Our research group studies how walking machines cross steep, loose ground where wheels dig in. We need an eight-legged walking robot as a platform for our own gait experiments. Our workshop and a few outside suppliers build it, and students repair it between runs, so a damaged leg must be quick to exchange and spares must be few in kind.

The robot works on sand, gravel and rock, in dust and splashing water. It carries its own battery and is commanded by radio. It looks ahead with a camera and a distance sensor, and each foot must report how hard it is pressed. One button on the robot must cut power to every motor without relying on software. Our chargers end in a 5.5 × 2.1 mm barrel plug, which the robot must accept.

| Need | Target or limit |
|---|---|
| Number built | 2 a year |
| Payload on its back | 1 kg |
| Mass with battery, without payload | 11.5 kg at most |
| Walking speed on level ground | 0.3 m/s |
| Slope | 35°, a slower gait allowed |
| Ground clearance, body level | 60 mm at least |
| Fall onto four feet, with payload | 20 mm without damage |
| Space taken standing or walking | 800 × 700 × 300 mm at most |
| Battery voltage, nominal | 25.2 V |
| Running time | 0.7 h at an average of 150 W |
| Surroundings | sand, dust, splashes; air up to 35 °C |
| Exchange of one leg | 30 minutes, hand tools, no cut leads |
| Bought parts and outside work | €20,000 per robot |

# The design

## What four feet must carry

The robot comes out at about 13.2 kg, an estimate to be weighed. Cables add 0.4 kg and the payload 1 kg, so I size for 14.6 kg. Walking on four feet gives 14.6 × 9.81 / 4 = 36 N per foot on average, and about 41 N on the worst one.

Clearance sets the hip height: 60 mm, plus 56 for the hip joint's lower half, 5 for spring sink and 10 for a leaning body, is 131 mm. I take 137.

The thigh is 115 mm and the lower leg 220 mm. With the feet 100 mm out from the hips, the lower leg stands almost upright, so the knee has little to hold. The lift axis lies 35 mm outside the swing axis, where two crossing 32 mm bores leave 3 mm of metal. That puts the foot 65 mm from the lift axis: 41 N × 65 mm = 2.7 N m.

## Main choices

| Question | Chosen | Why the other loses |
|---|---|---|
| Motor place | in each joint's axis | motors in the body need belts that follow the hip's swing, and three kinds of drive per leg |
| Reducer | planetary | €20,000 / 24 joints is €833 each with nothing left for the body; a strain-wave set alone would take most of it |
| Lift ratio | 246:1 | 159:1 gives 1.8 N m where 2.7 is needed |
| Leg support | bearings round the motor housing | the swing's peak of 4.5 N m alone bends the lift's 6 mm shaft at 212 MPa and loads the gearhead's own bearings |
| Lower leg | sprung, 20 mm | stopping a 20 mm fall in 2 mm of rubber takes 143 N × 22 / 2 = 1.6 kN, or 0.39 kN per foot and 26 N m at the lift |

## One joint, 24 times

Each gearmotor sits in a 32 mm housing that a slit ring clamps. Two thin bearings, 30 × 37 × 4 mm, sit on its ends with their middles 86.5 mm apart. A 100 N sideways knock on a straight leg, 335 mm from the lift axis, reaches them as 33.5 N m / 86.5 mm = 0.39 kN each, against a rating of 0.95 kN. The shaft only turns the leg, through a square steel hub.

The motor gives 19 mN m at 4000 rpm, and the gearing is 60% efficient.

| Axis | Travel | Needed | Rated / peak | Speed |
|---|---|---|---|---|
| Swing, 159:1 | ±60° | 1.4 N m, slope on six feet | 1.8 / 4.5 N m | 151°/s |
| Lift, 246:1 | −45 to 90° | 2.7 N m, walking; 3.4 N m, wide stance on eight | 2.8 / 4.5 N m | 98°/s |
| Knee, 246:1 | 0 to 150° | 1.8 N m, wide stance on eight | 2.8 / 4.5 N m | 98°/s |

On a 35° slope, 82 N pulls downhill. Over four feet that asks 2.1 N m of each swing, over its rating, so the slope gait keeps six feet down.

The end stops are two opposed lugs on the housing. A 100 N knock at a foot 220 mm out makes 22 N m. At a combined radius of 22.5 mm, each lug takes 0.98 kN as a couple, which doesn't load the gearhead. On a straight leg the blow can grow until the clamp ring slips at roughly 30 N m, which is 1.33 kN a lug.

## A foot that gives and measures

A hollow plunger slides in the lower leg on a PTFE ring and a PTFE bush, with a 5.7 N/mm spring inside. Preload is 11 N and the end force 125 N. A linear potentiometer reads the stroke, and so the load between these two forces.

A 20 mm fall plus the stroke brings 14.6 × 9.81 × 0.04 = 5.7 J. Four springs store 4 × ½ × 5.7 × (22² − 2²) = 5.5 J, and rubber bumpers take the rest. At full stroke a held lift would see 125 N × 65 mm = 8.1 N m, over the gearhead's peak. At half stroke the body still falls at about 0.6 m/s, while a lift gives way at 98°/s × 65 mm = 0.11 m/s at most. So each lift needs a stronger gearmotor, with a peak well above 8.1 N m as the bumpers add to it, and a joint wide enough to hold it, at some cost in mass.

## Thigh and body

Each thigh is four 7 mm rods between four eyes. A 17.5 mm tube ties its two sides together, so that twist reaches the joints' bearings as a couple.

The body is two 2.5 mm decks, 81 mm apart over their outer faces, on eight milled mounts. An arm above and one below hold each hip at both ends. A welded box would have to be bored after it had warped. The end hips are splayed by 25°.

## Pieces and processes

At two robots a year no mould pays. Most pieces are cut from stock, and only the socket hoods are printed.

| Pieces | Material | Process | What it asks of the shape |
|---|---|---|---|
| Motor housings, sleeves, nuts, ties | 6061-T6 | turned, some then milled | round bodies, thread reliefs |
| Eyes, arms, clamps, mounts, nose, tail | 6061-T6 | milled | stop tracks with 1.6 mm corners for a 3 mm cutter |
| Rods, plungers, foot rods | 7075-T6 | turned | plungers and foot rods hard anodised against sand |
| Decks | 6061-T6 | laser, drilled | rim edges broken for the hands |
| Side panels, tray, board plates | 5052-H32 | laser; panels bent | 1.5 mm inside bends |
| Belly cover | 7075-T6 | laser | flat |
| Drive hubs | 42CrMo4 | milled, broached | bar bought already tempered |
| Caps, spring seats, motor steadies | acetal | turned | round |
| Guide bushes | PTFE | turned | round |
| Lid halves, seam strip; nose panel | polycarbonate; acetal | routed; laser | flat |
| Socket hoods | PA12 | printed | right-angled lead passage |
| Hip shims; bumpers | 304; rubber | laser | flat rings |
| Springs | spring steel | coiled | 14 mm outside |
| Pads, corner seals | foam | cut | plain blocks |
| Boards | FR4 | etched, soldered | varnished against damp |

Gearmotors, bearings, potentiometers, rubber feet, battery, radio, camera, lamp, ranger and switches are catalogue parts.

## Wires and the stop circuit

Each leg has its own driver board under a clear lid. A 6.5 mm harness arches from the lid to the hip, and is clipped to each clamp ring so that it bends only in free loops. Those loops bend on about 3.5 cable diameters. That is tight, so the cores are fine-stranded and the loops count as wear parts. Each joint's lead runs unbroken to its own keyed plug.

The stop button sits in the coil circuit of both motor relays. At rest each relay is to put a 2.2 Ω resistor across its bus, so that a sinking body has to drive the motors as generators; these resistors aren't in the model yet. From a hip height of 137 mm down to 56 it gives off 14.6 × 9.81 × 0.081 = 11.6 J, which two 5 W wirewound resistors can take. A seven-cell pack gives 25.2 V.

## Assembly and service

1. Build and test the motor modules, then clamp them into their rings.
2. Close the lower leg, then join the thigh's sides round the knee.
3. Build the body up from the bottom deck.
4. Bolt on each lower hip arm, stand the leg in it, and bolt the upper arm down over it.
5. Fit the boards and the lid, then the battery through the belly, and last the belly cover.

A leg comes off in reverse. The lid splits along its cable ports, so the plugs come out with the harness. Of their pieces, only the cross clamp and the harness differ between left and right legs, which keeps the spares few in kind.

## Check against the brief

| Target | Verdict |
|---|---|
| 2 a year | met: no moulds needed |
| 1 kg payload | missed: walking takes 2.7 of the lift's 2.8 N m, but the wide stance and drawing the feet in from it each take about 3.4; the stronger lifts must be rated for that |
| 11.5 kg | missed: about 13.6 kg with cables; the gearmotors alone are 24 × 0.25 = 6 kg; the excess of 2.1 kg, and what stronger lifts add, must come off the knees' gearmotors, the links and the body; whether these can spare it is still to be worked out |
| 0.3 m/s | missed: 151°/s at 100 mm gives 0.26 m/s at most; 0.3 needs feet 115 mm out, where the lifts face 41 N × 80 mm = 3.3 N m. With the feet kept at 100 mm, 139:1 only just reaches it and leaves no time for a foot to turn back, and under 123:1 the slope's 1.4 N m is lost. So the swings need faster motors of the same torque, and a longer stride has to be worked out, as 44 mm leaves a lift 0.15 s per step |
| 35° slope | to be tested, six feet down; grip is unknown |
| 60 mm clearance | met: 137 − 56 − 5 = 76 mm |
| 20 mm fall | missed: the lifts can't give in time, and 8.1 N m overloads their gearheads |
| 800 × 700 × 300 mm | met: about 710 × 600 × 265 mm |
| 25.2 V | met |
| 0.7 h at 150 W | to be tested: 25.2 × 4.5 = 113 Wh against 105 leaves 7% for cut-off and ageing; if that is too little, the pack needs 5 Ah cells, for 126 Wh |
| Sand, splashes, 35 °C | to be tested: seals, and heat in the swing drivers |
| Foot load, camera, ranger, radio | camera, ranger and radio met; foot load to be tested, as it reads only from 11 to 125 N; to read a lighter touch, the spring's preload must be cut |
| Stop without software | met: the button opens the relays |
| Charger plug | met: socket in the tail |
| Leg in 30 minutes | to be tested; no lead is cut |
| €20,000 | not costed, which has to be done from quotes before release; served by one joint design, planetary gearmotors and no moulds, though wider lifts add a second joint size |

Weak spots, all still open:

- There are no brakes, so the body sinks onto its hip joints when power is cut. That can crush a hand, so each motor relay must also put a braking resistor across its bus whenever it drops out, be it by the button or a flat battery. This slows the body but doesn't hold it, and the speed of sinking has to be measured.
- The wide stance is for eight feet only. Drawing the feet in from it asks about 3.4 N m of a lift for half a second, over the motor's rating. Merely standing in it asks 17.9 N × 192 mm = 3.4 N m of a front lift, so the stronger lifts need a rating above both.
- Neighbouring legs share room, which keeps the programmed stride to 44 mm.
- A 100 N knock on a straight leg makes 34 to 37 N m, more than the roughly 30 N m that a clamp ring is estimated to hold. Until it slips, each M3 screw in a thigh rod can see 30 N m / 10.5 mm = 2.9 kN, more than it bears unless the rods' sockets share the load. That share has to be worked out before release; if it is too small, the rods must be set wider apart.

The stronger lifts, the faster swings, the longer stride, the braking resistors and the savings in mass aren't in the model that follows yet, and it can't be released for building until it has the first four. Would 13.6 kg plus the stronger lifts still serve you, if knees, links and body can't spare enough?

design.py (build123d, millimetres) builds the pieces and their assembly, and ends with product, the parts list, where each made piece names the folder of its shop programs. Its other words: bodies: what moves as one, the first standing still; joins: how the copies of a body hold; joints: a tree, each at 0 in the pose drawn; stops: copies that meet at the end of a range; followers: pushed along until they touch; springs: their two ends; cables: drawn only; order: each copy with the way it comes from, and how far; show: about six seconds of the product at work; carries: the load of its use; yearly: how many are made in a year; spec: the ratings, loads, sizes and flows of such a product; drives: what moves each axis; tools: tool points with their payload; balances: it walks, flies, swims or balances. Part 1 of 3:

FILE: design.py
"""Eight-legged walking robot: 24 like joint modules, sprung lower legs and a two-deck body."""
import math
from collections import namedtuple

from build123d import *


# ---- Skeleton. The body's origin is midway between the hips; its nose points to -y.
COXA, THIGH, SHIN = 35, 115, 220
HIP_PITCH = 150
END_HIP_X, MID_HIP_X, SPLAY = 80, 108, 25
SWING_RANGE, LIFT_RANGE, KNEE_RANGE, STROKE = (-60, 60), (-45, 90), (0, 150), 20
STAND, ROLL, PITCH = 137, 2.5, 1.5
POSE = {"L1": (24, 101), "L2": (17, 118), "L3": (-4, 116), "L4": (-16, 118),
        "R1": (19, 98), "R2": (18, 119), "R3": (-10, 128), "R4": (-22, 119)}  # forward swing, knee bend
LEGS, AXES = list(POSE), ("swing", "lift", "knee")

LEAD = 0.4  # lead-in chamfer
SLIP = 0.03  # off the diameter of a shaft that is pushed in by hand
CLEAR = {2: 2.1, 2.5: 2.9, 3: 3.4, 4: 4.5, 5: 5.5}
SINK_D, SMALL_SINK_D, SINK_UNDER = 6.7, 5.6, 0.2  # ISO 10642 M3, and M2.5 sunk under a ring's curved face
SINKS = {CLEAR[3]: SINK_D, CLEAR[2.5]: SMALL_SINK_D + 2 * SINK_UNDER}

# ---- Joint module, along z from the middle of its clamp; the eyes' lugs point along +x.
GEAR_D, GEAR_L, GEAR_FACE = 26, 52.4, -40
MOTOR_D, MOTOR_L, ENCODER_D, ENCODER_L = 23, 42, 15, 1.6
PILOT_D, PILOT_L, GEAR_PCD, GEAR_TAP = 15, 1, 21, 4  # assumed gearhead face: match it to the unit supplied
SHAFT_D, SHAFT_L, FLAT_X, FLAT_L = 6, 16, -2.4, 10
TERMINAL_Y, TERMINAL_D = 9.5, 1.2
TRIPOD, CAP_ANGLES = (60, 180, 300), (70, 180, 290)  # gearhead screws; cap screws, uneven so that a cap fits one way only
BEARING_ID, BEARING_OD, BEARING_W, BEARING_SPLIT = 30, 37, 4, 33.3  # 6706-2RS
BALL_D, RACE_DEPTH = 1.6, 0.5  # the balls stand as a ridge on the inner ring
FRONT_BEARING, REAR_BEARING, SHOULDER_D = -45, 41.5, 35
JOURNAL_D = BEARING_ID + 0.01  # k6: only the inner rings are pressed, the eyes slide over the outer ones
SHIM_ID, SHIM_OD, SHIM_T = 34.2, 36.8, 0.5  # under a hip's lower bearing; picked from 0.2 to 0.8 sheet for 0.1 of end play at most
REAR_SHOULDER = REAR_BEARING + BEARING_W  # each eye's shoulder lies outside its bearing: the hip's upper one carries the robot
HOUSING_D, HOUSING_END, HOUSING_BORE, HOUSING_RELIEF = 32, 46, 26.5, 29.4
RELIEFS, RAMP = ((-38.5, -2), (2, 36.5)), 1.5
BEAD_D, BEAD_W = 33.6, 1  # stops the housing against its clamp
FLUTES, FLUTE_D, FLUTE_DEPTH, FLUTE_FROM = 24, 6, 0.5, 20
FLUTE_R, HOOD_FLUTES = (HOUSING_D + FLUTE_D) / 2 - FLUTE_DEPTH, 5  # so many are left out where the hood is bedded
PORT_Z, PORT_D, PORT_BORE = 30.5, 7, 4.8  # the joint's lead enters the housing here
HOOD_FROM, HOOD_TO, HOOD_W, SADDLE_R, SADDLE_W = 20.5, 39.5, 9, 18, 20
HOOD_SCREW_Z, HOOD_SCREW_ANGLE = 36.5, 1.5 * 360 / FLUTES  # between two flutes
SOCKET_R, SOCKET_D, SOCKET_L, BUSH_COLLAR = 22, 6, 5, 1  # the hood's socket for the lead's rubber bush
# Two opposed lugs on the housing, each on a track of its own, meet the drive eye's lands together, so that a stop's torque is a couple
STOP_LUGS, STOP_SWEEP, STOP_END, STOP_CORNER = ((7.7, 11.1, 0), (11.7, 14.5, 180)), 84, -50, 1.2  # inner and outer radius, middle
OVERRUN, HEAD_ROOM = 3, 6.2  # degrees from a range's end to its stop; room for the gearhead screw beside the outer lug
TRACK_BOSS_R, TRACK_SPLIT_R, TRACK_FLOOR, TRACK_CORNER, RIB_SWEEP = 7.3, 11.4, -54, 1.6, 22
WEB_W, WEB_TOP, WEB_SWEEP = 5.6, STOP_END - 0.4, 60  # the set screw's web, which the outer lug passes over
EYE_IN, DRIVE_OUT, BEARING_OUT = 40.5, -56, 51
DRIVE_EYE_D, BEARING_EYE_D, DRIVE_FLOOR = 40, 42, -47
SQUARE, SQUARE_R = 9, 1.6
HUB_SCREW_Z = -53  # the set screw passes through the hub onto the shaft's flat, and takes up the square's play
HUB_TOP = DRIVE_OUT + FLAT_L
SEAL_D, SEAL_DEPTH, CAP_SCREW_Z, CAP_FROM = 36.6, 1.3, 48, REAR_SHOULDER + 0.3  # O-ring 35 x 1; the cap stays clear of the bearing
CAP_STEPS = ((45, 58.5), (32, 64.5), (15, 69))  # diameter, top
CAP_ROOMS = ((31, 57.1), (29, 62.8))
JOINT_BOARD_D, JOINT_BOARD_T = 26, 1
JOINT_BOARD_Z = GEAR_FACE + GEAR_L + MOTOR_L + ENCODER_L
STEADY_D, STEADY_FROM, STEADY_GRIP, STEADY_RELIEF, STEADY_GAP = 28.4, 42, 6, 24.6, 8
MAGNET_D, MAGNET_L, MAGNET_Z = 6, 5, 61.3  # 2.5 mm over the joint board's angle sensor
LEAD_PAD_R = 11.6

# ---- Links
CLAMP, NOTCH_X, NOTCH_R, BLEND_R = 37, 18, 3.2, 3.5  # a clamp ring is as wide as it is across
EAR_R, EAR_W, EAR_L, EAR_CORNER, SLIT = 22.3, 12, 18, 4, 1
PINCH_R, PINCH_Z, PINCH_SEAT, PINCH_BORE = 19.4, 4.5, 4, 6  # two M3 at 2 kN hold 30 N m at a friction of 0.12
CLIP_W, CLIP_T, CLIP_REACH, CLIP_Z, CLIP_ANGLE = 8, 1, 7, 13.5, 18
LOOM_Z, LOOM_ANGLE = 6, 82  # where the knee's loom is tied under the thigh
LOOP_L = 94  # of loom from there to each clip, for bends of 3.5 diameters through the whole lift and knee
LUG_W, LUG_END, LUG_T, LUG_SCREW_X = 21, 37, 10.5, 31
ROD_D, ROD_Y, ROD_INSET, ROD_FROM = 7, 5.25, 5.8, 25
ROD_L, FRONT_ROD_Z, REAR_ROD_Z = THIGH - 2 * ROD_FROM, DRIVE_OUT + ROD_INSET, BEARING_OUT - ROD_INSET
# A tube ties the thigh's sides together behind the rods, so that a joint's two bearings take the twist of walking as a couple
TIE_D, TIE_BORE, TIE_FLOOR, TIE_FLANGE_D, TIE_FLANGE_W, TIE_FLANGE_T = 17.5, 15.5, 3.5, 26, 18, 4
TIE_TONGUE, TIE_FLANK, TIE_SCREW_X, SPOT_D, SPOT_DEPTH = 3, 0.8, 9, 5, 0.9  # heights over the saddles' floors; the rear screws
ARM, ARM_W, ARM_T, ARM_BOLT_Y, ARM_PAD = 58, 26, 5, 9, 5
ARM_WINDOW_X, ARM_WINDOW = 37, (24, 16)
DOWEL_D, DOWEL_BORE, DOWEL_L, DOWEL_DEPTH, DOWEL_FIT = 6, 4.2, 8, 3, 0.02  # round each arm bolt: tight in the mount, free in the arm
NECK_D, NECK_END, NECK_THREAD, NECK_TAP, NECK_PORT_X, NECK_PORT_D, NECK_WALL = 25, 37, 20, 12, 22.6, 5, 3

# ---- Lower leg, along z from the knee axis
SLEEVE_TOP, SLEEVE_D, FLARE_FROM, FLARE_TO, FLARE_R, BARREL_D, SLEEVE_END = 27, 23, 94, 101, 12, 28, 139
SEAT_Z, SEAT_T, STEM_D, BUSH_FROM, BUSH_END, NUT_END, NUT_THREAD = NECK_END + 2, 6, 14, 121, 131, 141, 25
SPIGOT_BORE, SLEEVE_BORE, BUSH_BORE = 16, 21, 23.9
FUNNEL_D, FUNNEL_L = 22.8, 22  # a long taper from the bush's shoulder leads the guide ring into the bore
PLUNGER_D, PLUNGER_END, PLUNGER_BORE, PLUNGER_FLOOR, PLUNGER_COLLAR, PLUNGER_COLLAR_W = 18, 165, 16, 150, 20.4, 1.5
BUMPER_D, BUMPER_BORE, BUMPER_T = 19, 13.6, 4  # stretched over the seat's stem, it ends the stroke
PLUNGER_TOP, PLUNGER_PLAY = SEAT_Z + SEAT_T + BUMPER_T + STROKE, 0.1
GUIDE_RING_Z, GUIDE_RING_W = PLUNGER_TOP + PLUNGER_COLLAR_W, 5.6  # ring and bush, both PTFE, guide the plunger 53 mm apart
WIPER_D, WIPER_DEPTH = 21.5, 3  # felt, which drags about 1 N and lets the sleeve breathe
SPRING_D, SPRING_WIRE, SPRING_COILS, SPRING_L, SPRING_PRELOAD = 14, 1.7, 8, 42, 2
SPRING_Z = PLUNGER_FLOOR - SPRING_L
GAUGE_D, GAUGE_L, GAUGE_SEAT = 9.5, 72, 9.6  # linear potentiometer
FOOT_ROD_D, STUD_L, COLLAR_D, COLLAR_FROM, COLLAR_TO, COLLAR_FLATS = 10, 8, 15, 168, 174, 13
FOOT_D, SOLE_D, FOOT_H, FOOT_R, FOOT_M, FOOT_STUD, FOOT_PLATE = 20, 16.8, 10, 1.2, 6, 15, 1.5
FOOT_Z = SHIN - FOOT_H

# ---- Body
DECK_T, DECK_END, DECK_RIM = 2.5, 216, 7
DECK_BREAK = 0.3  # on both edges of the rim, which the hands carry the robot by
DECK_IN = EYE_IN - DECK_T
MOUNT_T, MOUNT_W, MOUNT_HEAD, MOUNT_STEM, PANEL_SCREW_Z = 10, 27, 11, 6, 18
SKIN_T, BEND_R, PANEL_H, PANEL_PAST = 0.6, 1.5, 75.6, 13.2
TOP_WINDOW, KEY_NOTCH, LID, LID_T, LID_SEAM, LID_PORT_Y = (68, 266), 17, (88, 284), 1.5, 0.4, 7
LID_PORT_D, GROMMET_D, GROMMET_LIP = 10, 14, 2
STRIP, STRIP_T, STRIP_PLAY = (24, 265), 1, 0.4  # laps the lid's seam from below
HATCH, BELLY, BELLY_WINGS, BELLY_T = (80, 172), (88, 182), (102, 116), 1.5  # a skid that bears 1.7 kN, 7 mm clear of the battery
BATTERY, BATTERY_Y, BATTERY_PLUG, BATTERY_PLUG_X, BATTERY_POLES = (76, 156, 25), -5, (14, 11, 16), 24, 7.2
PAD, PAD_Y, PAD_SQUEEZE, STRAP_W, STRAP_T, STRAP_Y = (56, 14, 8), 65, 2.5, 16, 1.2, 50
BOARD_HATCH, BOARD_PLATE = (71, 65), (88, 74)
TRAY, TRAY_T, TRAY_POST, TRAY_WINDOW = (88, 270), 1.5, 35, (26, 48)
TRAY_Z, POST_M, POST_AF, POST_DEPTH = TRAY_POST - DECK_IN, 3, 5.5, 8
BATTERY_Z = TRAY_Z - PAD[2] + PAD_SQUEEZE - BATTERY[2]
BOARD_T, BOARD_HOLE, BOARD_INSET, STANDOFF_D, STANDOFF_L = 1.6, 3.2, 4, 4.2, 8
DRIVER, DRIVER_X, DRIVER_PITCH, LEG_PLUG_X = (42, 65), 22, 67, -14
MAIN_BOARD, MAIN_BOARD_Y = (68, 62), 134  # controller in front, power board behind
GROMMET_BORE, BATTERY_VOLTS = 6.5, 25.2
BAND_W, BAND_T, BAND_HEAD, BAND_BITE = 2.5, 1, (3.6, 5, 4.7), 0.2  # of a cable tie
MOTOR_CORE_D, SIGNAL_CORE_D = 1.1, 0.9  # over the insulation of AWG 24 and AWG 28, as the crimps of JST PHD take them
HARNESS_D, THIGH_LOOM_D, KNEE_LOOM_D, JOINT_LEAD_D, FOOT_LEAD_D = 6.5, 5.5, 4.5, 3.8, 2.5  # 27, 19, 11, 8 and 3 cores in their sleeves
DRIVER_PLUGS = {"swing": (LEG_PLUG_X, -18), "lift": (LEG_PLUG_X, -6), "knee": (LEG_PLUG_X, 7),
                "power": (0, -26), "data in": (-6, 28), "data out": (6, 28)}
CONTROLLER_PLUGS = {"left": (-19, -26), "right": (19, -26), "ranger": (0, -26), "camera": (-12, -17), "lamp": (12, -17),
                    "radio": (-29, 0), "link": (29, 0)}
POWER_PLUGS = {"battery": (0, -27), "left": (-19, 18.5), "right": (19, 18.5), "stop": (0, 27.5), "switch": (12.5, 27.5),
               "charge": (-10, 27.5), "link": (0, 21)}
END_W, NOSE_H, NOSE_D, NOSE_WALL, TAIL_T = 48, 92, 12, 2.5, 2.5
WING_W, CORNER_SEAL = 57, (5, 2 * DECK_IN, 2)  # nose and tail reach past the side panels, whose ends press 0.7 into foam
NOSE_ROOM, CHIN_ROOM, CHIN_Y = (43, 58), (43, 8), -45
TONGUE, TONGUE_L, TONGUE_SCREW_X = (26, 8), 8, 8
FACE, FACE_T, FACE_Y, CAN_PLAY = (41, 73), 2, 1, 0.5
RANGER, RANGER_CANS, RANGER_SCREWS = (38, 51, 3), ((24, 12), (16, -14)), ((-14.5, -8), (14.5, -8))  # cans: diameter, height
CAMERA, CAMERA_X, LENS_AT, LAMP_D, LAMP_X, MAST_Z, MAST_L = (24, 22, 14), -11, (6, 14), 15, 10, 4.5, 15
STOP_BUTTON_AT, SWITCH_AT = (0, 195), (0, -165)  # on the top deck, out of the legs' sweep
STOP_BUTTON_HOLE, SWITCH_HOLE, CHARGE_HOLE = 16.2, 6.2, 8.2
RADIO, RADIO_Y, RADIO_SCREW_X, RADIO_FLANGE = (44, 28, 20), 158, 26, 1.5  # lower than the pressed stop button
AERIAL_Z, AERIAL_D, AERIAL_L = 24, 21, 38


def corners(x, y):
    return [(i * x, j * y) for j in (-1, 1) for i in (-1, 1)]


def board_holes(size):
    return corners(size[0] / 2 - BOARD_INSET, size[1] / 2 - BOARD_INSET)


LID_SCREWS = corners(38.5, 45) + corners(12, 137.5)
BELLY_SCREWS = corners(46.5, 50)
PLATE_HOLES = corners(40, 20)
PLATE_SCREWS = [(x, y + end * MAIN_BOARD_Y) for end in (-1, 1) for x, y in PLATE_HOLES]
TRAY_POSTS = corners(39.5, 92)
TONGUE_SCREWS = corners(TONGUE_SCREW_X, DECK_END - TONGUE_L / 2)
FACE_SCREWS = [(x, y + FACE_Y) for x, y in corners(16.5, 33)]
RADIO_SCREWS = [(-RADIO_SCREW_X, RADIO_Y), (RADIO_SCREW_X, RADIO_Y)]

# ---- Places
BODY = Pos(0, 0, STAND) * Rot(PITCH, ROLL, 0)
FLIP, ALONG_X = Rot(180, 0, 0), Rot(0, 90, 0)
NOSE = BODY * Pos(0, -DECK_END, 0) * Rot(90, 0, 0)
TAIL = BODY * Rot(0, 0, 180) * Pos(0, -DECK_END, 0) * Rot(90, 0, 0)
STOP_BUTTON_PLACE, SWITCH_PLACE = BODY * Pos(*STOP_BUTTON_AT, EYE_IN), BODY * Pos(*SWITCH_AT, DECK_IN)
HIP_TRAVEL, EYE_TRAVEL = SWING_RANGE[1] - SWING_RANGE[0], KNEE_RANGE[1] - KNEE_RANGE[0]
LIFT_MIDDLE, KNEE_MIDDLE = LIFT_RANGE[1] - EYE_TRAVEL / 2, 180 - EYE_TRAVEL / 2  # each housing's +x points midway between its stops
Module = namedtuple("Module", "housing yoke")
Leg = namedtuple("Leg", "coxa swing lift knee clamp shin")


def point(place, x=0, y=0, z=0):
    return [round(v, 4) for v in (place * Pos(x, y, z)).position]


def way(place, x=0, y=0, z=0):
    return [round(v, 7) for v in ((place * Pos(x, y, z)).position - place.position).normalized()]


def side(leg):
    return 1 if leg[0] == "R" else -1


def row(leg):
    return int(leg[1]) - 2.5


def splay(leg):
    return {"1": SPLAY, "4": -SPLAY}.get(leg[1], 0)


def hip(leg, swing):
    """On the hip axis, in the body; +x runs out along the leg."""
    x = END_HIP_X if splay(leg) else MID_HIP_X
    return Pos(side(leg) * x, row(leg) * HIP_PITCH) * Rot(0, 0, -swing if side(leg) > 0 else 180 + swing)


def mount(leg):
    return hip(leg, splay(leg)) * Pos(-ARM, 0, 0)


def driver(leg):
    return Pos(side(leg) * DRIVER_X, row(leg) * DRIVER_PITCH, TRAY_Z + STANDOFF_L) * Rot(0, 0, 90 - 90 * side(leg))


def leg_places(leg, swing, lift, bend):
    """The caps of lift and knee face the tail on both sides."""
    s, half_turn = side(leg), Rot(0, 0, 180)
    coxa = BODY * hip(leg, swing)
    lift_axis = coxa * Pos(COXA, 0, 0) * Rot(-90 * s, 0, 0)
    thigh = lift_axis * Rot(0, 0, -s * lift)
    knee = thigh * Pos(THIGH, 0, 0)
    shin = knee * Rot(0, 0, s * bend)
    return Leg(coxa,
               Module(coxa * half_turn, BODY * hip(leg, splay(leg)) * half_turn),
               Module(lift_axis * Rot(0, 0, -s * LIFT_MIDDLE), thigh),
               Module(shin * Rot(0, 0, s * KNEE_MIDDLE), knee * half_turn),
               shin if s > 0 else shin * FLIP, shin * ALONG_X)


def lift_to_floor(leg, swing, bend):
    """The lift angle at which the rounded rim of the foot touches the floor."""
    lift = 40
    for _ in range(4):
        places = leg_places(leg, swing, lift, bend)
        foot, lean = point(places.shin, z=SHIN - FOOT_R), math.hypot(*way(places.shin, z=1)[:2])
        sole = foot[2] - (SOLE_D / 2 - 0.85 * FOOT_R) * lean - FOOT_R
        lift -= math.degrees(sole / math.dist(foot[:2], point(places.lift.yoke)[:2]))
    return round(lift, 2)


LIFT = {leg: lift_to_floor(leg, *POSE[leg]) for leg in LEGS}
PLACES = {leg: leg_places(leg, POSE[leg][0], LIFT[leg], POSE[leg][1]) for leg in LEGS}
MODULES = [getattr(PLACES[leg], axis) for leg in LEGS for axis in AXES]
PLATE_Z = -EYE_IN - TRAY_T
CONTROLLER, POWER = (Pos(0, y, PLATE_Z + STANDOFF_L) for y in (-MAIN_BOARD_Y, MAIN_BOARD_Y))
MOUNT_SCREWS = [tuple(point(mount(leg))[:2]) for leg in LEGS]
ARM_BOLTS = [tuple(point(mount(leg), y=y)[:2]) for leg in LEGS for y in (-ARM_BOLT_Y, ARM_BOLT_Y)]
PLATE_STANDOFFS = [tuple(point(board, *p)[:2]) for board in (CONTROLLER, POWER) for p in board_holes(MAIN_BOARD)]
TRAY_STANDOFFS = [tuple(point(driver(leg), *p)[:2]) for leg in LEGS for p in board_holes(DRIVER)]
LID_PORTS = [(0, row(leg) * DRIVER_PITCH - side(leg) * LID_PORT_Y) for leg in LEGS]

# ---- Sketches and tool bodies that several pieces share
Drilled = namedtuple("Drilled", "at along d depth kind")  # kind: plain, tapped, reamed or sunk; depth at full diameter


def half_section(profile):
    """The half section of a round piece, from (diameter, z) corners."""
    with BuildSketch(Plane.XZ) as sketch:
        with BuildLine():
            Polyline([(d / 2, z) for d, z in profile], close=True)
        make_face()
    return sketch.sketch


def disc(d, z=0, at=((0, 0),)):
    with BuildSketch(Plane.XY.offset(z)) as sketch:
        with Locations(*at):
            Circle(d / 2)
    return sketch.sketch


def rounded(size, radius, z=0, at=((0, 0),)):
    with BuildSketch(Plane.XY.offset(z)) as sketch:
        with Locations(*at):
            RectangleRounded(size[0], size[1], radius)
    return sketch.sketch


def hexagon(flats, z=0):
    with BuildSketch(Plane.XY.offset(z)) as sketch:
        RegularPolygon(flats / 2, 6, major_radius=False)
    return sketch.sketch


def polar(radius, angles):
    return [(radius * math.cos(math.radians(a)), radius * math.sin(math.radians(a))) for a in angles]


def radial(radius, angle, z, d, depth, kind):
    """A hole toward the z axis."""
    (x, y), = polar(radius, [angle])
    return Drilled((x, y, z), (-x, -y, 0), d, depth, kind)


def placed(place, holes):
    return [hole._replace(at=tuple(point(place, *hole.at)), along=tuple(way(place, *hole.along))) for hole in holes]


def drills(holes):
    """What the drills take out, each with its 118 degree point."""
    bodies = []
    for hole in holes:
        mouth = {"sunk": SINKS.get(hole.d), "reamed": hole.d + 2 * LEAD}.get(hole.kind)
        entry = [(mouth, 0), (hole.d, (mouth - hole.d) / 2)] if mouth else [(hole.d, 0)]
        with BuildPart() as body:
            revolve(half_section([(0, 0), *entry, (hole.d, hole.depth), (0, hole.depth + 0.3 * hole.d)]), Axis.Z)
        bodies.append(Plane(hole.at, z_dir=hole.along).location * body.part)
    return bodies


def make_ring(bore, outside, length, z=0):
    with BuildPart() as ring:
        extrude(disc(outside, z), length)
        extrude(disc(bore, z), length, mode=Mode.SUBTRACT)
    return ring.part


# ---- Joint module
HOUSING_FRONT = [(JOURNAL_D - 2 * LEAD, FRONT_BEARING), (JOURNAL_D, FRONT_BEARING + LEAD),
                 (JOURNAL_D, FRONT_BEARING + BEARING_W), (HOUSING_D - 0.6, FRONT_BEARING + BEARING_W),
                 (HOUSING_D - SLIP, FRONT_BEARING + BEARING_W + 0.3), (HOUSING_D - SLIP, CLAMP / 2), (BEAD_D, CLAMP / 2)]
HOUSING_REAR = [(BEAD_D, CLAMP / 2 + BEAD_W), (HOUSING_D - SLIP, CLAMP / 2 + BEAD_W), (HOUSING_D - SLIP, REAR_BEARING),
                (JOURNAL_D, REAR_BEARING), (JOURNAL_D, HOUSING_END - LEAD), (JOURNAL_D - 2 * LEAD, HOUSING_END)]
HOUSING_INSIDE = [(HOUSING_BORE, GEAR_FACE),
                  *[p for a, b in RELIEFS for p in ((HOUSING_BORE, a), (HOUSING_RELIEF, a + RAMP), (HOUSING_RELIEF, b - RAMP), (HOUSING_BORE, b))],
                  (HOUSING_BORE, HOUSING_END - LEAD), (HOUSING_BORE + 2 * LEAD, HOUSING_END)]
FLUTE_CENTRES = polar(FLUTE_R, [k * 360 / FLUTES for k in range(FLUTES)])
REAR_FLUTE_CENTRES = FLUTE_CENTRES[HOOD_FLUTES // 2 + 1:FLUTES - HOOD_FLUTES // 2]
GEAR_SCREWS = polar(GEAR_PCD / 2, TRIPOD)
CLAMP_TAP = radial(HOUSING_D / 2, 0, 0, 2.5, 6, "tapped")  # its screw only clocks the housing
HOOD_TAPS, HOOD_HOLES = ([radial(r, s * HOOD_SCREW_ANGLE, HOOD_SCREW_Z, d, 5, kind) for s in (-1, 1)]
                         for r, d, kind in ((HOUSING_D / 2, 2, "tapped"), (SADDLE_R, 2.4, "plain")))


def sector(inner, outer, middle, sweep):
    with BuildSketch() as sketch:
        with BuildLine():
            arcs = [CenterArc((0, 0), radius, middle - sweep / 2, sweep) for radius in (inner, outer)]
            Line(arcs[0] @ 0, arcs[1] @ 0)
            Line(arcs[0] @ 1, arcs[1] @ 1)
        make_face()
    return sketch.sketch


def at_radius(radius):
    return lambda v: abs(math.hypot(v.X, v.Y) - radius) < 0.01


def stop_lugs():
    with BuildSketch(Plane.XY.offset(STOP_END)) as sketch:
        for lug in STOP_LUGS:
            add(sector(*lug, STOP_SWEEP))
        fillet(sketch.vertices().filter_by(at_radius(STOP_LUGS[0][0])), STOP_CORNER)
        with Locations((-GEAR_PCD / 2, 0)):
            Circle(HEAD_ROOM / 2, mode=Mode.SUBTRACT)
    return sketch.sketch


def make_motor_housing():
    with BuildPart() as housing:
        revolve(half_section(HOUSING_FRONT + HOUSING_REAR + HOUSING_INSIDE[::-1] + [(PILOT_D, GEAR_FACE), (PILOT_D, FRONT_BEARING)]), Axis.Z)
        extrude(stop_lugs(), FRONT_BEARING - STOP_END, dir=(0, 0, 1))
        for end, centres in ((-1, FLUTE_CENTRES), (1, REAR_FLUTE_CENTRES)):
            extrude(disc(FLUTE_D, end * FLUTE_FROM, centres), end * (HOUSING_END - FLUTE_FROM), mode=Mode.SUBTRACT)
        extrude(disc(CLEAR[3], FRONT_BEARING, GEAR_SCREWS), GEAR_FACE - FRONT_BEARING, mode=Mode.SUBTRACT)
        extrude(Pos(0, 0, PORT_Z) * ALONG_X * disc(PORT_D), HOUSING_D, mode=Mode.SUBTRACT)
        add(drills([CLAMP_TAP, *HOOD_TAPS]), mode=Mode.SUBTRACT)
    return housing.part


def make_socket_hood():
    """Holds the bush of a joint's lead along the housing, and, bedded in sealant, seals the port that the cores curve through."""
    port = Pos(0, 0, PORT_Z) * ALONG_X
    with BuildPart() as hood:
        with BuildSketch(Plane.XY.offset(HOOD_FROM)):
            Circle(SADDLE_R)
            Rectangle(SADDLE_R, SADDLE_W, align=(Align.MIN, Align.CENTER), mode=Mode.INTERSECT)
            SlotCenterPoint((SOCKET_R / 2, 0), (SOCKET_R, 0), HOOD_W)
            Circle((HOUSING_D - SLIP) / 2, mode=Mode.SUBTRACT)
        extrude(amount=HOOD_TO - HOOD_FROM)
        extrude(port * disc(PORT_D - 0.3, HOUSING_RELIEF / 2), SADDLE_R - HOUSING_RELIEF / 2)
        extrude(disc(SOCKET_D, HOOD_FROM, [(SOCKET_R, 0)]), PORT_Z + PORT_D / 2 - HOOD_FROM, mode=Mode.SUBTRACT)
        extrude(port * disc(PORT_BORE), SOCKET_R, mode=Mode.SUBTRACT)
        add(drills(HOOD_HOLES), mode=Mode.SUBTRACT)
        split(bisect_by=Plane((SADDLE_R + 3, 0, HOOD_TO), z_dir=(1, 0, 1)), keep=Keep.BOTTOM)
    return hood.part


STEADY_TOP, STEADY_PRESS = JOINT_BOARD_Z + JOINT_BOARD_T, 0.08
STEADY_OUTSIDE = [(HOUSING_BORE - 2 * LEAD, STEADY_FROM), (HOUSING_BORE + STEADY_PRESS, STEADY_FROM + LEAD),
                  (HOUSING_BORE + STEADY_PRESS, HOUSING_END), (STEADY_D, HOUSING_END), (STEADY_D, STEADY_TOP)]
STEADY_INSIDE = [(MOTOR_D + 0.1, STEADY_FROM), (MOTOR_D + 0.1, STEADY_FROM + STEADY_GRIP), (STEADY_RELIEF, STEADY_FROM + STEADY_GRIP),
                 (STEADY_RELIEF, JOINT_BOARD_Z), (JOINT_BOARD_D + 0.2, JOINT_BOARD_Z), (JOINT_BOARD_D + 0.2, STEADY_TOP)]


def make_motor_steady():
    """Centres the motor's tail and the joint board in the housing's mouth; the leads pass through its gap."""
    with BuildPart() as steady:
        revolve(half_section(STEADY_OUTSIDE + STEADY_INSIDE[::-1]), Axis.Z)
        chamfer(steady.edges().group_by(Axis.Z)[0].sort_by(SortBy.LENGTH)[-2], LEAD)
        Box(STEADY_D, STEADY_GAP, STEADY_TOP + 1, align=(Align.MIN, Align.CENTER, Align.MIN), mode=Mode.SUBTRACT)
    return steady.part


def shaft_section(z, less=0):
    with BuildSketch(Plane.XY.offset(z)) as sketch:
        Circle((SHAFT_D - less) / 2)
        with Locations((FLAT_X, 0)):
            Rectangle(SHAFT_D, SHAFT_D, align=(Align.MAX, Align.CENTER), mode=Mode.SUBTRACT)
    return sketch.sketch


def hub_square():
    return rounded((SQUARE - SLIP, SQUARE - SLIP), SQUARE_R + 0.1, DRIVE_OUT)


def make_drive_hub():
    with BuildPart() as hub:
        extrude(hub_square(), FLAT_L)
        chamfer(hub.edges().group_by(Axis.Z)[0], 0.3)
        extrude(shaft_section(DRIVE_OUT), FLAT_L, mode=Mode.SUBTRACT)
        extrude(Pos(0, 0, HUB_SCREW_Z) * ALONG_X * disc(CLEAR[3]), -SQUARE, mode=Mode.SUBTRACT)
    return hub.part


def eye_outline(d, width, end, z):
    """A round eye with a lug or arm along +x."""
    with BuildSketch(Plane.XY.offset(z)) as sketch:
        Circle(d / 2)
        Rectangle(end, width, align=(Align.MIN, Align.CENTER))
        fillet(sketch.vertices().filter_by(lambda v: 0 < v.X < d / 2), BLEND_R)
        fillet(sketch.vertices().group_by(Axis.X)[-1], 1)
    return sketch.sketch


def drive_square():
    return rounded((SQUARE, SQUARE), SQUARE_R, DRIVE_OUT)


def stop_tracks(travel):
    """The lugs' two tracks, round the inner lug's land, the outer lug's two ribs and the set screw's web."""
    land = 360 - STOP_SWEEP - travel - 2 * OVERRUN
    with BuildSketch(Plane.XY.offset(DRIVE_FLOOR)) as sketch:
        Circle(SHOULDER_D / 2)
        Circle(TRACK_BOSS_R, mode=Mode.SUBTRACT)
        add(sector(SQUARE / 2, TRACK_SPLIT_R, 180, land), mode=Mode.SUBTRACT)
        for s in (-1, 1):
            add(sector(TRACK_SPLIT_R, DRIVE_EYE_D / 2, s * (land - RIB_SWEEP) / 2, RIB_SWEEP), mode=Mode.SUBTRACT)
        Rectangle(DRIVE_EYE_D / 2, WEB_W, align=(Align.MAX, Align.CENTER), mode=Mode.SUBTRACT)
        tips = sketch.vertices().filter_by(at_radius(TRACK_SPLIT_R)).filter_by(lambda v: abs(v.Y) > WEB_W)
        fillet([v for v in sketch.vertices() if abs(v.Y) > 1 and v not in tips], TRACK_CORNER)
    return sketch.sketch


def web_passage():
    with BuildSketch(Plane.XY.offset(DRIVE_FLOOR)) as sketch:
        add(sector(TRACK_SPLIT_R, SHOULDER_D / 2, 180, WEB_SWEEP))
        fillet(sketch.vertices(), TRACK_CORNER)
    return sketch.sketch


def arm_window(z):
    return rounded(ARM_WINDOW, 5, z, [(ARM_WINDOW_X, 0)])


def drive_seat_section(shoulder):
    """For a 6706, H7."""
    return half_section([(0, DRIVE_FLOOR), (SHOULDER_D, DRIVE_FLOOR), (SHOULDER_D, shoulder), (BEARING_OD, shoulder),
                         (BEARING_OD, -EYE_IN - LEAD), (BEARING_OD + 2 * LEAD, -EYE_IN), (0, -EYE_IN)])


BEARING_SEAT = [(0, EYE_IN), (BEARING_OD + 2 * LEAD, EYE_IN), (BEARING_OD, EYE_IN + LEAD), (BEARING_OD, REAR_SHOULDER),
                (SHOULDER_D, REAR_SHOULDER), (SHOULDER_D, BEARING_OUT - SEAL_DEPTH), (SEAL_D, BEARING_OUT - SEAL_DEPTH),
                (SEAL_D, BEARING_OUT - 0.3), (SEAL_D + 0.6, BEARING_OUT), (0, BEARING_OUT)]  # 6706, H7
HUB_SCREW_HOLES = [Drilled((-DRIVE_EYE_D / 2, 0, HUB_SCREW_Z), (1, 0, 0), CLEAR[3], 6, "plain"),
                   Drilled((-DRIVE_EYE_D / 2, 0, HUB_SCREW_Z), (1, 0, 0), 3, 19, "tapped")]
CAP_SCREW_HOLES = [Drilled((x, y, CAP_SCREW_Z), (-x, -y, 0), 2, 5, "tapped") for x, y in polar(BEARING_EYE_D / 2, CAP_ANGLES)]
ARM_HOLES = [(ARM, -ARM_BOLT_Y), (ARM, ARM_BOLT_Y)]


def dowel_seats(face):
    return [Drilled((x, y, face), (0, 0, face), DOWEL_D + DOWEL_FIT, DOWEL_DEPTH + 0.2, "reamed") for x, y in ARM_HOLES]


def lug_holes(face):
    """Two rod sockets, and a countersunk screw hole into each from the lug's outer face."""
    inward = -math.copysign(1, face)
    return ([Drilled((LUG_SCREW_X, y, face), (0, 0, inward), CLEAR[3], ROD_INSET - 1, "sunk") for y in (-ROD_Y, ROD_Y)]
            + [Drilled((LUG_END, y, face + inward * ROD_INSET), (-1, 0, 0), ROD_D, LUG_END - ROD_FROM + 1, "reamed") for y in (-ROD_Y, ROD_Y)])


def make_drive_eye():
    with BuildPart() as eye:
        extrude(eye_outline(DRIVE_EYE_D, LUG_W, LUG_END, DRIVE_OUT), LUG_T)
        extrude(disc(DRIVE_EYE_D, DRIVE_OUT), -EYE_IN - DRIVE_OUT)
        chamfer(eye.edges().group_by(Axis.Z)[0], LEAD)
        revolve(drive_seat_section(FRONT_BEARING), Axis.Z, mode=Mode.SUBTRACT)
        extrude(stop_tracks(EYE_TRAVEL), DRIVE_FLOOR - TRACK_FLOOR, dir=(0, 0, -1), mode=Mode.SUBTRACT)
        extrude(web_passage(), DRIVE_FLOOR - WEB_TOP, dir=(0, 0, -1), mode=Mode.SUBTRACT)
        extrude(drive_square(), FLAT_L, mode=Mode.SUBTRACT)
        add(drills(HUB_SCREW_HOLES + lug_holes(DRIVE_OUT)), mode=Mode.SUBTRACT)
    return eye.part


def make_bearing_eye():
    with BuildPart() as eye:
        extrude(eye_outline(BEARING_EYE_D, LUG_W, LUG_END, EYE_IN), LUG_T)
        chamfer(eye.edges().group_by(Axis.Z)[0], LEAD)
        revolve(half_section(BEARING_SEAT), Axis.Z, mode=Mode.SUBTRACT)
        add(drills(CAP_SCREW_HOLES + lug_holes(BEARING_OUT)), mode=Mode.SUBTRACT)
    return eye.part


def make_hip_drive_arm():
    with BuildPart() as arm:
        extrude(eye_outline(DRIVE_EYE_D, ARM_W, ARM + ARM_PAD, -EYE_IN), -ARM_T)
        extrude(disc(DRIVE_EYE_D, DRIVE_OUT), -EYE_IN - DRIVE_OUT)
        chamfer(arm.edges().group_by(Axis.Z)[0], LEAD)
        revolve(drive_seat_section(FRONT_BEARING - SHIM_T), Axis.Z, mode=Mode.SUBTRACT)
        extrude(stop_tracks(HIP_TRAVEL), DRIVE_FLOOR - TRACK_FLOOR, dir=(0, 0, -1), mode=Mode.SUBTRACT)
        extrude(web_passage(), DRIVE_FLOOR - WEB_TOP, dir=(0, 0, -1), mode=Mode.SUBTRACT)
        extrude(drive_square(), FLAT_L, mode=Mode.SUBTRACT)
        extrude(arm_window(-EYE_IN), -ARM_T, mode=Mode.SUBTRACT)
        extrude(disc(CLEAR[4], -EYE_IN, ARM_HOLES), -ARM_T, mode=Mode.SUBTRACT)
        add(drills(HUB_SCREW_HOLES + dowel_seats(-EYE_IN)), mode=Mode.SUBTRACT)
    return arm.part


def make_hip_bearing_arm():
    with BuildPart() as arm:
        extrude(eye_outline(BEARING_EYE_D, ARM_W, ARM + ARM_PAD, EYE_IN), ARM_T)
        extrude(disc(BEARING_EYE_D, EYE_IN), BEARING_OUT - EYE_IN)
        revolve(half_section(BEARING_SEAT), Axis.Z, mode=Mode.SUBTRACT)
        extrude(arm_window(EYE_IN), ARM_T, mode=Mode.SUBTRACT)
        extrude(disc(CLEAR[4], EYE_IN, ARM_HOLES), ARM_T, mode=Mode.SUBTRACT)
        add(drills(CAP_SCREW_HOLES + dowel_seats(EYE_IN)), mode=Mode.SUBTRACT)
    return arm.part


def make_hip_shim():
    return make_ring(SHIM_ID, SHIM_OD, SHIM_T)


(RIM_D, RIM_TOP), (DOME_D, DOME_TOP), (BOSS_D, CAP_TOP) = CAP_STEPS
(SKIRT_BORE, SKIRT_TOP), (DOME_BORE, DOME_ROOF) = CAP_ROOMS
CAP_SPIGOT = [(SHOULDER_D - 0.7, CAP_FROM), (SHOULDER_D - 0.05, CAP_FROM + 0.3), (SHOULDER_D - 0.05, BEARING_OUT),
              (RIM_D - 2 * LEAD, BEARING_OUT), (RIM_D, BEARING_OUT + LEAD)]
CAP_CROWN = [(RIM_D, RIM_TOP - 1), (RIM_D - 2, RIM_TOP), (DOME_D, RIM_TOP), (DOME_D, DOME_TOP - 1), (DOME_D - 2, DOME_TOP),
             (BOSS_D, DOME_TOP), (BOSS_D, CAP_TOP - 1), (BOSS_D - 2, CAP_TOP)]
CAP_INSIDE = [(SKIRT_BORE, CAP_FROM), (SKIRT_BORE, SKIRT_TOP), (DOME_BORE, SKIRT_TOP), (DOME_BORE, DOME_ROOF)]
CAP_SOCKET_D, CAP_SOCKET_END = MAGNET_D - 0.08, MAGNET_Z + MAGNET_L
CAP_RECESS_D, CAP_RECESS = 42, (52.4, 56.8)  # lightens the rim
CAP_HOLES = [Drilled((x, y, CAP_SCREW_Z), (-x, -y, 0), CLEAR[2], 3, "plain") for x, y in polar(SHOULDER_D / 2, CAP_ANGLES)]


def make_cap():
    with BuildPart() as cap:
        revolve(half_section(CAP_SPIGOT + CAP_CROWN + [(0, CAP_TOP), (0, DOME_ROOF)] + CAP_INSIDE[::-1]), Axis.Z)
        extrude(disc(CAP_RECESS_D, CAP_RECESS[0]), CAP_RECESS[1] - CAP_RECESS[0], mode=Mode.SUBTRACT)
        extrude(disc(CAP_SOCKET_D, DOME_ROOF), CAP_SOCKET_END - DOME_ROOF, mode=Mode.SUBTRACT)  # grips the magnet, north toward the lug
        chamfer(cap.edges().filter_by_position(Axis.Z, DOME_ROOF - 0.1, DOME_ROOF + 0.1).sort_by(SortBy.LENGTH)[0], LEAD)
        add(drills(CAP_HOLES), mode=Mode.SUBTRACT)
    return cap.part


TERMINALS = [(0, -TERMINAL_Y), (0, TERMINAL_Y)]


def make_joint_board():
    with BuildPart() as board:
        extrude(disc(JOINT_BOARD_D), JOINT_BOARD_T)
        extrude(disc(TERMINAL_D + 0.1, 0, TERMINALS), JOINT_BOARD_T, mode=Mode.SUBTRACT)
    return board.part


# ---- Links
def cross_outline():
    """The cross clamp seen along one bore: that ring, and the other one from its side."""
    with BuildSketch() as sketch:
        Circle(CLAMP / 2)
        with Locations((NOTCH_X, 0)):
            Rectangle(COXA + CLAMP / 2 + 1 - NOTCH_X, CLAMP + 2, align=(Align.MIN, Align.CENTER))
        fillet(sketch.vertices().filter_by(lambda v: abs(v.X - NOTCH_X) < 0.01 and abs(v.Y) < CLAMP / 2), NOTCH_R)
    return sketch.sketch


CLAMP_BORE = [(0, -CLAMP / 2), (HOUSING_D + 2 * LEAD, -CLAMP / 2), (HOUSING_D, LEAD - CLAMP / 2),
              (HOUSING_D, CLAMP / 2 - LEAD), (HOUSING_D + 2 * LEAD, CLAMP / 2), (0, CLAMP / 2)]
LIFT_RING = Plane((COXA, 0, 0), x_dir=(-1, 0, 0), z_dir=(0, 1, 0))
# The rings of a right leg: the housing's place in its clamp, the angle from there to the ear, and the angle and height of the clip's screw.
Ring = namedtuple("Ring", "place ear clip clip_z")
RINGS = {"swing": Ring(Rot(0, 0, 180), -45, -90, CLIP_Z),
         "lift": Ring(Pos(COXA, 0, 0) * Rot(-90, 0, -LIFT_MIDDLE), 45 + LIFT_MIDDLE, CLIP_ANGLE, -CLIP_Z),
         "knee": Ring(Rot(0, 0, KNEE_MIDDLE), -31, -CLIP_ANGLE, -CLIP_Z)}
PINCH_SCREWS = [Pos(PINCH_R, PINCH_SEAT, z) * Rot(-90, 0, 0) for z in (-PINCH_Z, PINCH_Z)]


def ear_place(housing, angle):
    """+x runs out through the slit, and +y to the screws' heads."""
    return housing * Rot(0, 0, angle) * (FLIP if angle > 0 else Rot())


def ear_outline():
    with BuildSketch() as sketch:
        Circle(CLAMP / 2)
        Rectangle(EAR_R, EAR_W, align=(Align.MIN, Align.CENTER))
        fillet(sketch.vertices().group_by(Axis.X)[-1], EAR_CORNER)
        offset(amount=NOTCH_R)
        offset(amount=-NOTCH_R)
    return sketch.sketch


def ring_ear(ring):
    with BuildPart() as ear:
        extrude(ear_outline(), EAR_L / 2, both=True)
        split(bisect_by=Plane.YZ.offset(ear.vertices().sort_by(Axis.X)[0].X))  # where its blends meet the ring
    return ear_place(ring.place, ring.ear) * ear.part


def ring_slit(ring):
    """The slit, and the holes of the two screws that draw it shut."""
    with BuildPart() as cut:
        Box(EAR_R + 1, SLIT, CLAMP + 2, align=(Align.MIN, Align.CENTER, Align.CENTER))
        for screw in PINCH_SCREWS:
            extrude(screw * disc(PINCH_BORE), EAR_W)
            extrude(screw * disc(CLEAR[3]), -PINCH_SEAT)
            extrude(screw * disc(3), -PINCH_SEAT - EAR_W / 2 - 2)
    return ear_place(ring.place, ring.ear) * cut.part


def ring_holes(ring, clip_heights):
    return placed(ring.place, [radial(CLAMP / 2, 0, 0, CLEAR[2.5], 5, "sunk"), *[radial(CLAMP / 2, ring.clip, z, 2.5, 5, "tapped") for z in clip_heights]])


CROSS_RINGS = RINGS["swing"], RINGS["lift"]
CROSS_HOLES = [hole for ring in CROSS_RINGS for hole in ring_holes(ring, [ring.clip_z])]


def make_cross_clamp():
    with BuildPart() as half:
        extrude(cross_outline(), CLAMP / 2, both=True)
        revolve(half_section(CLAMP_BORE), Axis.Z, mode=Mode.SUBTRACT)
        with Locations((NOTCH_X + NOTCH_R, 0, 0)):  # stock for the other ring
            Box(COXA, CLAMP + 2, CLAMP + 2, align=(Align.MIN, Align.CENTER, Align.CENTER))
    with BuildPart() as clamp:
        add(half.part)
        add(LIFT_RING.location * half.part, mode=Mode.INTERSECT)
        for ring in CROSS_RINGS:
            add(ring_ear(ring))
            add(ring_slit(ring), mode=Mode.SUBTRACT)
        add(drills(CROSS_HOLES), mode=Mode.SUBTRACT)
    return clamp.part


def make_left_cross_clamp():
    with BuildPart() as clamp:
        add(make_cross_clamp())
        mirror(about=Plane.XZ, mode=Mode.REPLACE)
    return clamp.part


def knee_outline(end):
    with BuildSketch() as sketch:
        Circle(CLAMP / 2)
        Rectangle(end, NECK_D + 1, align=(Align.MIN, Align.CENTER))
        fillet(sketch.vertices().filter_by(lambda v: 0 < v.X < HOUSING_D / 2), BLEND_R)
    return sketch.sketch


NECK_FROM = CLAMP / 2 + 0.5
# A left leg has its knee clamp turned over, so the clip's hole and the neck's port are there on both sides.
KNEE_HOLES = [*ring_holes(RINGS["knee"], (-CLIP_Z, CLIP_Z)),
              *[Drilled((NECK_PORT_X, 0, s * NECK_D / 2), (0, 0, -s), NECK_PORT_D, 5, "plain") for s in (-1, 1)]]


def make_knee_clamp():
    with BuildPart() as clamp:
        extrude(knee_outline(NECK_FROM), CLAMP / 2, both=True)
        extrude(ALONG_X * disc(NECK_D, NECK_FROM), NECK_END - NECK_FROM)
        revolve(half_section(CLAMP_BORE), Axis.Z, mode=Mode.SUBTRACT)
        extrude(ALONG_X * disc(NECK_THREAD - 1), NECK_END, mode=Mode.SUBTRACT)
        extrude(ALONG_X * disc(NECK_THREAD, NECK_END), -NECK_TAP, mode=Mode.SUBTRACT)  # M20 x 1
        add(ring_ear(RINGS["knee"]))
        add(ring_slit(RINGS["knee"]), mode=Mode.SUBTRACT)
        add(drills(KNEE_HOLES), mode=Mode.SUBTRACT)
    return clamp.part


ROD_OUTSIDE = [(ROD_D - 1, 0), (ROD_D - SLIP, 0.5), (ROD_D - SLIP, ROD_L - 0.5), (ROD_D - 1, ROD_L)]
ROD_HOLES = [Drilled((ROD_D / 2, 0, z), (-1, 0, 0), 3, ROD_D + 3, "tapped") for z in (LUG_SCREW_X - ROD_FROM, THIGH - LUG_SCREW_X - ROD_FROM)]
FRONT_ROD_HOLES = [*ROD_HOLES, Drilled((ROD_D / 2, 0, ROD_L / 2), (-1, 0, 0), 2.5, ROD_D + 3, "tapped")]
REAR_ROD_HOLE = Drilled((-ROD_D / 2, 0, ROD_L / 2 + TIE_SCREW_X), (1, 0, 0), CLEAR[2.5], ROD_D + 1, "plain")


def make_thigh_rod():
    with BuildPart() as rod:
        revolve(half_section([(0, 0), *ROD_OUTSIDE, (0, ROD_L)]), Axis.Z)
        add(drills(FRONT_ROD_HOLES), mode=Mode.SUBTRACT)
    return rod.part


def make_rear_thigh_rod():
    with BuildPart() as rod:
        revolve(half_section([(0, 0), *ROD_OUTSIDE, (0, ROD_L)]), Axis.Z)
        add(drills([*ROD_HOLES, REAR_ROD_HOLE]), mode=Mode.SUBTRACT)
        extrude(Pos(REAR_ROD_HOLE.at) * ALONG_X * disc(SPOT_D), SPOT_DEPTH, mode=Mode.SUBTRACT)
    return rod.part


TIE_FRONT, TIE_REAR = FRONT_ROD_Z + ROD_D / 2, REAR_ROD_Z - ROD_D / 2  # the saddles' floors
TIE_OUTSIDE = [(TIE_D, TIE_FRONT - TIE_TONGUE), (TIE_D, TIE_REAR - TIE_FLANGE_T), (TIE_FLANGE_D, TIE_REAR - TIE_FLANGE_T),
               (TIE_FLANGE_D, TIE_REAR + TIE_TONGUE)]
TIE_INSIDE = [(TIE_BORE, TIE_REAR + TIE_TONGUE), (TIE_BORE, TIE_FRONT + TIE_FLOOR), (0, TIE_FRONT + TIE_FLOOR), (0, TIE_FRONT - TIE_TONGUE)]
TIE_FRONT_SCREWS, TIE_REAR_SCREWS = [(0, -ROD_Y), (0, ROD_Y)], [(-TIE_SCREW_X, -ROD_Y), (TIE_SCREW_X, ROD_Y)]
TIE_SCREWS = ([Pos(x, y, TIE_FRONT + TIE_FLOOR) for x, y in TIE_FRONT_SCREWS]
              + [Pos(x, y, REAR_ROD_Z + ROD_D / 2 - SPOT_DEPTH) for x, y in TIE_REAR_SCREWS])


def make_thigh_tie():
    """Each end has a saddle for each rod, and a tongue between them that carries the torque. The front screws are reached through the tube."""
    with BuildPart() as tie:
        revolve(half_section(TIE_OUTSIDE + TIE_INSIDE), Axis.Z)
        with BuildSketch(Plane.YZ.shift_origin((0, 0, (TIE_FRONT + TIE_REAR) / 2))):
            Rectangle(TIE_FLANGE_W, TIE_REAR - TIE_FRONT + 2 * TIE_FLANK)
            Rectangle(2 * ROD_Y, TIE_REAR - TIE_FRONT + 2 * TIE_TONGUE)
            with GridLocations(2 * ROD_Y, REAR_ROD_Z - FRONT_ROD_Z, 2, 2):
                Circle(ROD_D / 2, mode=Mode.SUBTRACT)
        extrude(amount=TIE_FLANGE_D, both=True, mode=Mode.INTERSECT)
        extrude(disc(CLEAR[2.5], TIE_FRONT + TIE_FLOOR, TIE_FRONT_SCREWS), -ROD_D, mode=Mode.SUBTRACT)
        extrude(disc(2.5, TIE_REAR - TIE_FLANGE_T, TIE_REAR_SCREWS), ROD_D, mode=Mode.SUBTRACT)  # M2.5
    return tie.part


# ---- Lower leg
RELIEF_W, RELIEF_DEPTH = 2, 0.7  # behind threads of 1 mm pitch
NUT_TAP_FROM = BUSH_END - 2
SLEEVE_OUTSIDE = [(NECK_THREAD - 1.4, SLEEVE_TOP), (NECK_THREAD, SLEEVE_TOP + 0.7), (NECK_THREAD, NECK_END), (SLEEVE_D, NECK_END),
                  (SLEEVE_D, FLARE_FROM), (BARREL_D, FLARE_TO), (BARREL_D, SLEEVE_END)]

SLEEVE_INSIDE = [(SPIGOT_BORE, SLEEVE_TOP), (SPIGOT_BORE, SEAT_Z), (SLEEVE_BORE, SEAT_Z), (SLEEVE_BORE, BUSH_FROM - FUNNEL_L),
                 (FUNNEL_D, BUSH_FROM), (BUSH_BORE, BUSH_FROM), (BUSH_BORE, SLEEVE_END)]


def make_shin_sleeve():
    with BuildPart() as sleeve:
        revolve(half_section(SLEEVE_OUTSIDE + SLEEVE_INSIDE[::-1]), Axis.Z)
        fillet(sleeve.edges().filter_by(GeomType.CIRCLE).filter_by_position(Axis.Z, FLARE_FROM - 1, FLARE_TO + 1), FLARE_R)
        add(make_ring(NECK_THREAD - 2 * RELIEF_DEPTH, SLEEVE_D, RELIEF_W, NECK_END - RELIEF_W), mode=Mode.SUBTRACT)
        extrude(disc(NUT_THREAD, NUT_TAP_FROM), SLEEVE_END - NUT_TAP_FROM, mode=Mode.SUBTRACT)  # M25 x 1
    return sleeve.part


BUSH_OUTSIDE = [(BUSH_BORE - 0.5, BUSH_FROM), (BUSH_BORE - 0.05, BUSH_FROM + 0.5), (BUSH_BORE - 0.05, BUSH_END)]
BUSH_INSIDE = [(PLUNGER_D + 0.6, BUSH_FROM), (PLUNGER_D, BUSH_FROM + 0.3), (PLUNGER_D, BUSH_END)]


def make_guide_bush():
    with BuildPart() as bush:
        revolve(half_section(BUSH_OUTSIDE + BUSH_INSIDE[::-1]), Axis.Z)
    return bush.part


NUT_OUTSIDE = [(NUT_THREAD - 1.4, BUSH_END), (NUT_THREAD, BUSH_END + 0.7), (NUT_THREAD, SLEEVE_END), (BARREL_D, SLEEVE_END), (BARREL_D, NUT_END)]
NUT_INSIDE = [(WIPER_D, BUSH_END), (WIPER_D, BUSH_END + WIPER_DEPTH), (PLUNGER_D + 0.3, BUSH_END + WIPER_DEPTH), (PLUNGER_D + 0.3, NUT_END)]
NUT_FLATS = 26


def make_sleeve_nut():
    with BuildPart() as nut:
        revolve(half_section(NUT_OUTSIDE + NUT_INSIDE[::-1]), Axis.Z)
        add(make_ring(NUT_THREAD - 2 * RELIEF_DEPTH, BARREL_D, RELIEF_W, SLEEVE_END - RELIEF_W), mode=Mode.SUBTRACT)
        Box(NUT_FLATS, 2 * BARREL_D, 2 * SHIN, mode=Mode.INTERSECT)  # spanner flats
    return nut.part


PLUNGER_OUTSIDE = [(PLUNGER_COLLAR, PLUNGER_TOP), (PLUNGER_COLLAR, BUSH_FROM), (PLUNGER_D - PLUNGER_PLAY, BUSH_FROM),
                   (PLUNGER_D - PLUNGER_PLAY, PLUNGER_END - 1.5), (PLUNGER_D - 1.5, PLUNGER_END)]
# The guide ring's groove, and the waist from there to the collar that stops on the bush.
PLUNGER_GROOVES = ((GUIDE_RING_Z, GUIDE_RING_Z + GUIDE_RING_W), (GUIDE_RING_Z + GUIDE_RING_W + PLUNGER_COLLAR_W, BUSH_FROM - PLUNGER_COLLAR_W))
STUD_HOLE_END = PLUNGER_END - 12


def make_plunger():
    with BuildPart() as plunger:
        revolve(half_section([(0, PLUNGER_TOP), *PLUNGER_OUTSIDE, (0, PLUNGER_END)]), Axis.Z)
        for start, end in PLUNGER_GROOVES:
            add(make_ring(PLUNGER_D - PLUNGER_PLAY, SLEEVE_BORE, end - start, start), mode=Mode.SUBTRACT)
        extrude(disc(PLUNGER_BORE, PLUNGER_TOP), PLUNGER_FLOOR - PLUNGER_TOP, mode=Mode.SUBTRACT)
        add(drills([Drilled((0, 0, PLUNGER_END), (0, 0, -1), 5, PLUNGER_END - STUD_HOLE_END, "plain")]), mode=Mode.SUBTRACT)
        extrude(disc(6, PLUNGER_END), -STUD_L - 2, mode=Mode.SUBTRACT)  # M6 for the foot rod
    return plunger.part


SEAT_OUTSIDE = [(SLEEVE_BORE - 1.2, SEAT_Z), (SLEEVE_BORE - 0.05, SEAT_Z + 0.6), (SLEEVE_BORE - 0.05, SEAT_Z + SEAT_T)]
SEAT_STEM = [(STEM_D, SEAT_Z + SEAT_T), (STEM_D, SPRING_Z)]  # reaches down into the plunger, round the potentiometer
WAIST_D, WAIST_FROM, WAIST_TO, WAIST_RAMP = 12, SEAT_Z + SEAT_T + BUMPER_T, SPRING_Z - 1.5, 3
SEAT_TAP = Drilled((SLEEVE_BORE / 2, 0, SEAT_Z + SEAT_T / 2), (-1, 0, 0), 2.5, 9, "tapped")


def waist(d):
    return [(STEM_D, WAIST_TO), (d, WAIST_TO - WAIST_RAMP), (d, WAIST_FROM + WAIST_RAMP), (STEM_D, WAIST_FROM)]


def make_spring_seat():
    with BuildPart() as seat:
        revolve(half_section([(GAUGE_SEAT, SEAT_Z + LEAD), (GAUGE_SEAT + 2 * LEAD, SEAT_Z), *SEAT_OUTSIDE, *SEAT_STEM, (GAUGE_SEAT, SPRING_Z)]), Axis.Z)
        revolve(half_section(waist(WAIST_D)), Axis.Z, mode=Mode.SUBTRACT)
        add(drills([SEAT_TAP]), mode=Mode.SUBTRACT)
    return seat.part


def make_bumper():
    return make_ring(BUMPER_BORE, BUMPER_D, BUMPER_T)


def make_spring():
    return make_ring(SPRING_D - 2 * SPRING_WIRE, SPRING_D, SPRING_L)


FOOT_ROD_HEAD = [(4.6, PLUNGER_END - STUD_L), (6, PLUNGER_END - STUD_L + 0.7), (6, PLUNGER_END), (12, PLUNGER_END),
                 (12, COLLAR_FROM), (COLLAR_D - 1, COLLAR_FROM), (COLLAR_D, COLLAR_FROM + 0.5)]
FOOT_ROD_SHANK = [(COLLAR_D, COLLAR_TO - 0.5), (COLLAR_D - 1, COLLAR_TO), (FOOT_ROD_D, COLLAR_TO),
                  (FOOT_ROD_D, FOOT_Z - LEAD), (FOOT_ROD_D - 2 * LEAD, FOOT_Z)]
FOOT_TAP, FOOT_DRILL = 17, 38  # M6, drilled on to lighten the rod


def make_foot_rod():
    with BuildPart() as rod:
        revolve(half_section([(0, PLUNGER_END - STUD_L), *FOOT_ROD_HEAD, *FOOT_ROD_SHANK, (0, FOOT_Z)]), Axis.Z)
        add(make_ring(6 - 2 * RELIEF_DEPTH, COLLAR_D, RELIEF_W, PLUNGER_END - RELIEF_W), mode=Mode.SUBTRACT)
        Box(COLLAR_FLATS, 2 * COLLAR_D, 2 * SHIN, mode=Mode.INTERSECT)  # spanner flats
        add(drills([Drilled((0, 0, FOOT_Z), (0, 0, -1), 5, FOOT_DRILL, "plain")]), mode=Mode.SUBTRACT)
        extrude(disc(FOOT_M, FOOT_Z), -FOOT_TAP, mode=Mode.SUBTRACT)
    return rod.part


# ---- Body
def flank(out):
    """The body's side, so far outside the hip mounts' middles: its x, and the y at which it turns in."""
    x = MID_HIP_X - ARM + out
    end_x, end_y, _ = point(mount("R4"), x=out)
    return x, end_y - (x - end_x) / math.tan(math.radians(SPLAY))


def deck_blank(window, radius):
    x, y = flank(DECK_RIM)
    tip = x - (DECK_END - y) * math.tan(math.radians(SPLAY))
    right = [(tip, -DECK_END), (x, -y), (x, y), (tip, DECK_END)]
    with BuildSketch() as sketch:
        Polygon(*right, *[(-u, -v) for u, v in right], align=None)
        fillet(sketch.vertices(), 3)
        RectangleRounded(*window, radius, mode=Mode.SUBTRACT)
        with Locations(*ARM_BOLTS):
            Circle((DOWEL_D + 0.5) / 2, mode=Mode.SUBTRACT)
    return sketch.sketch
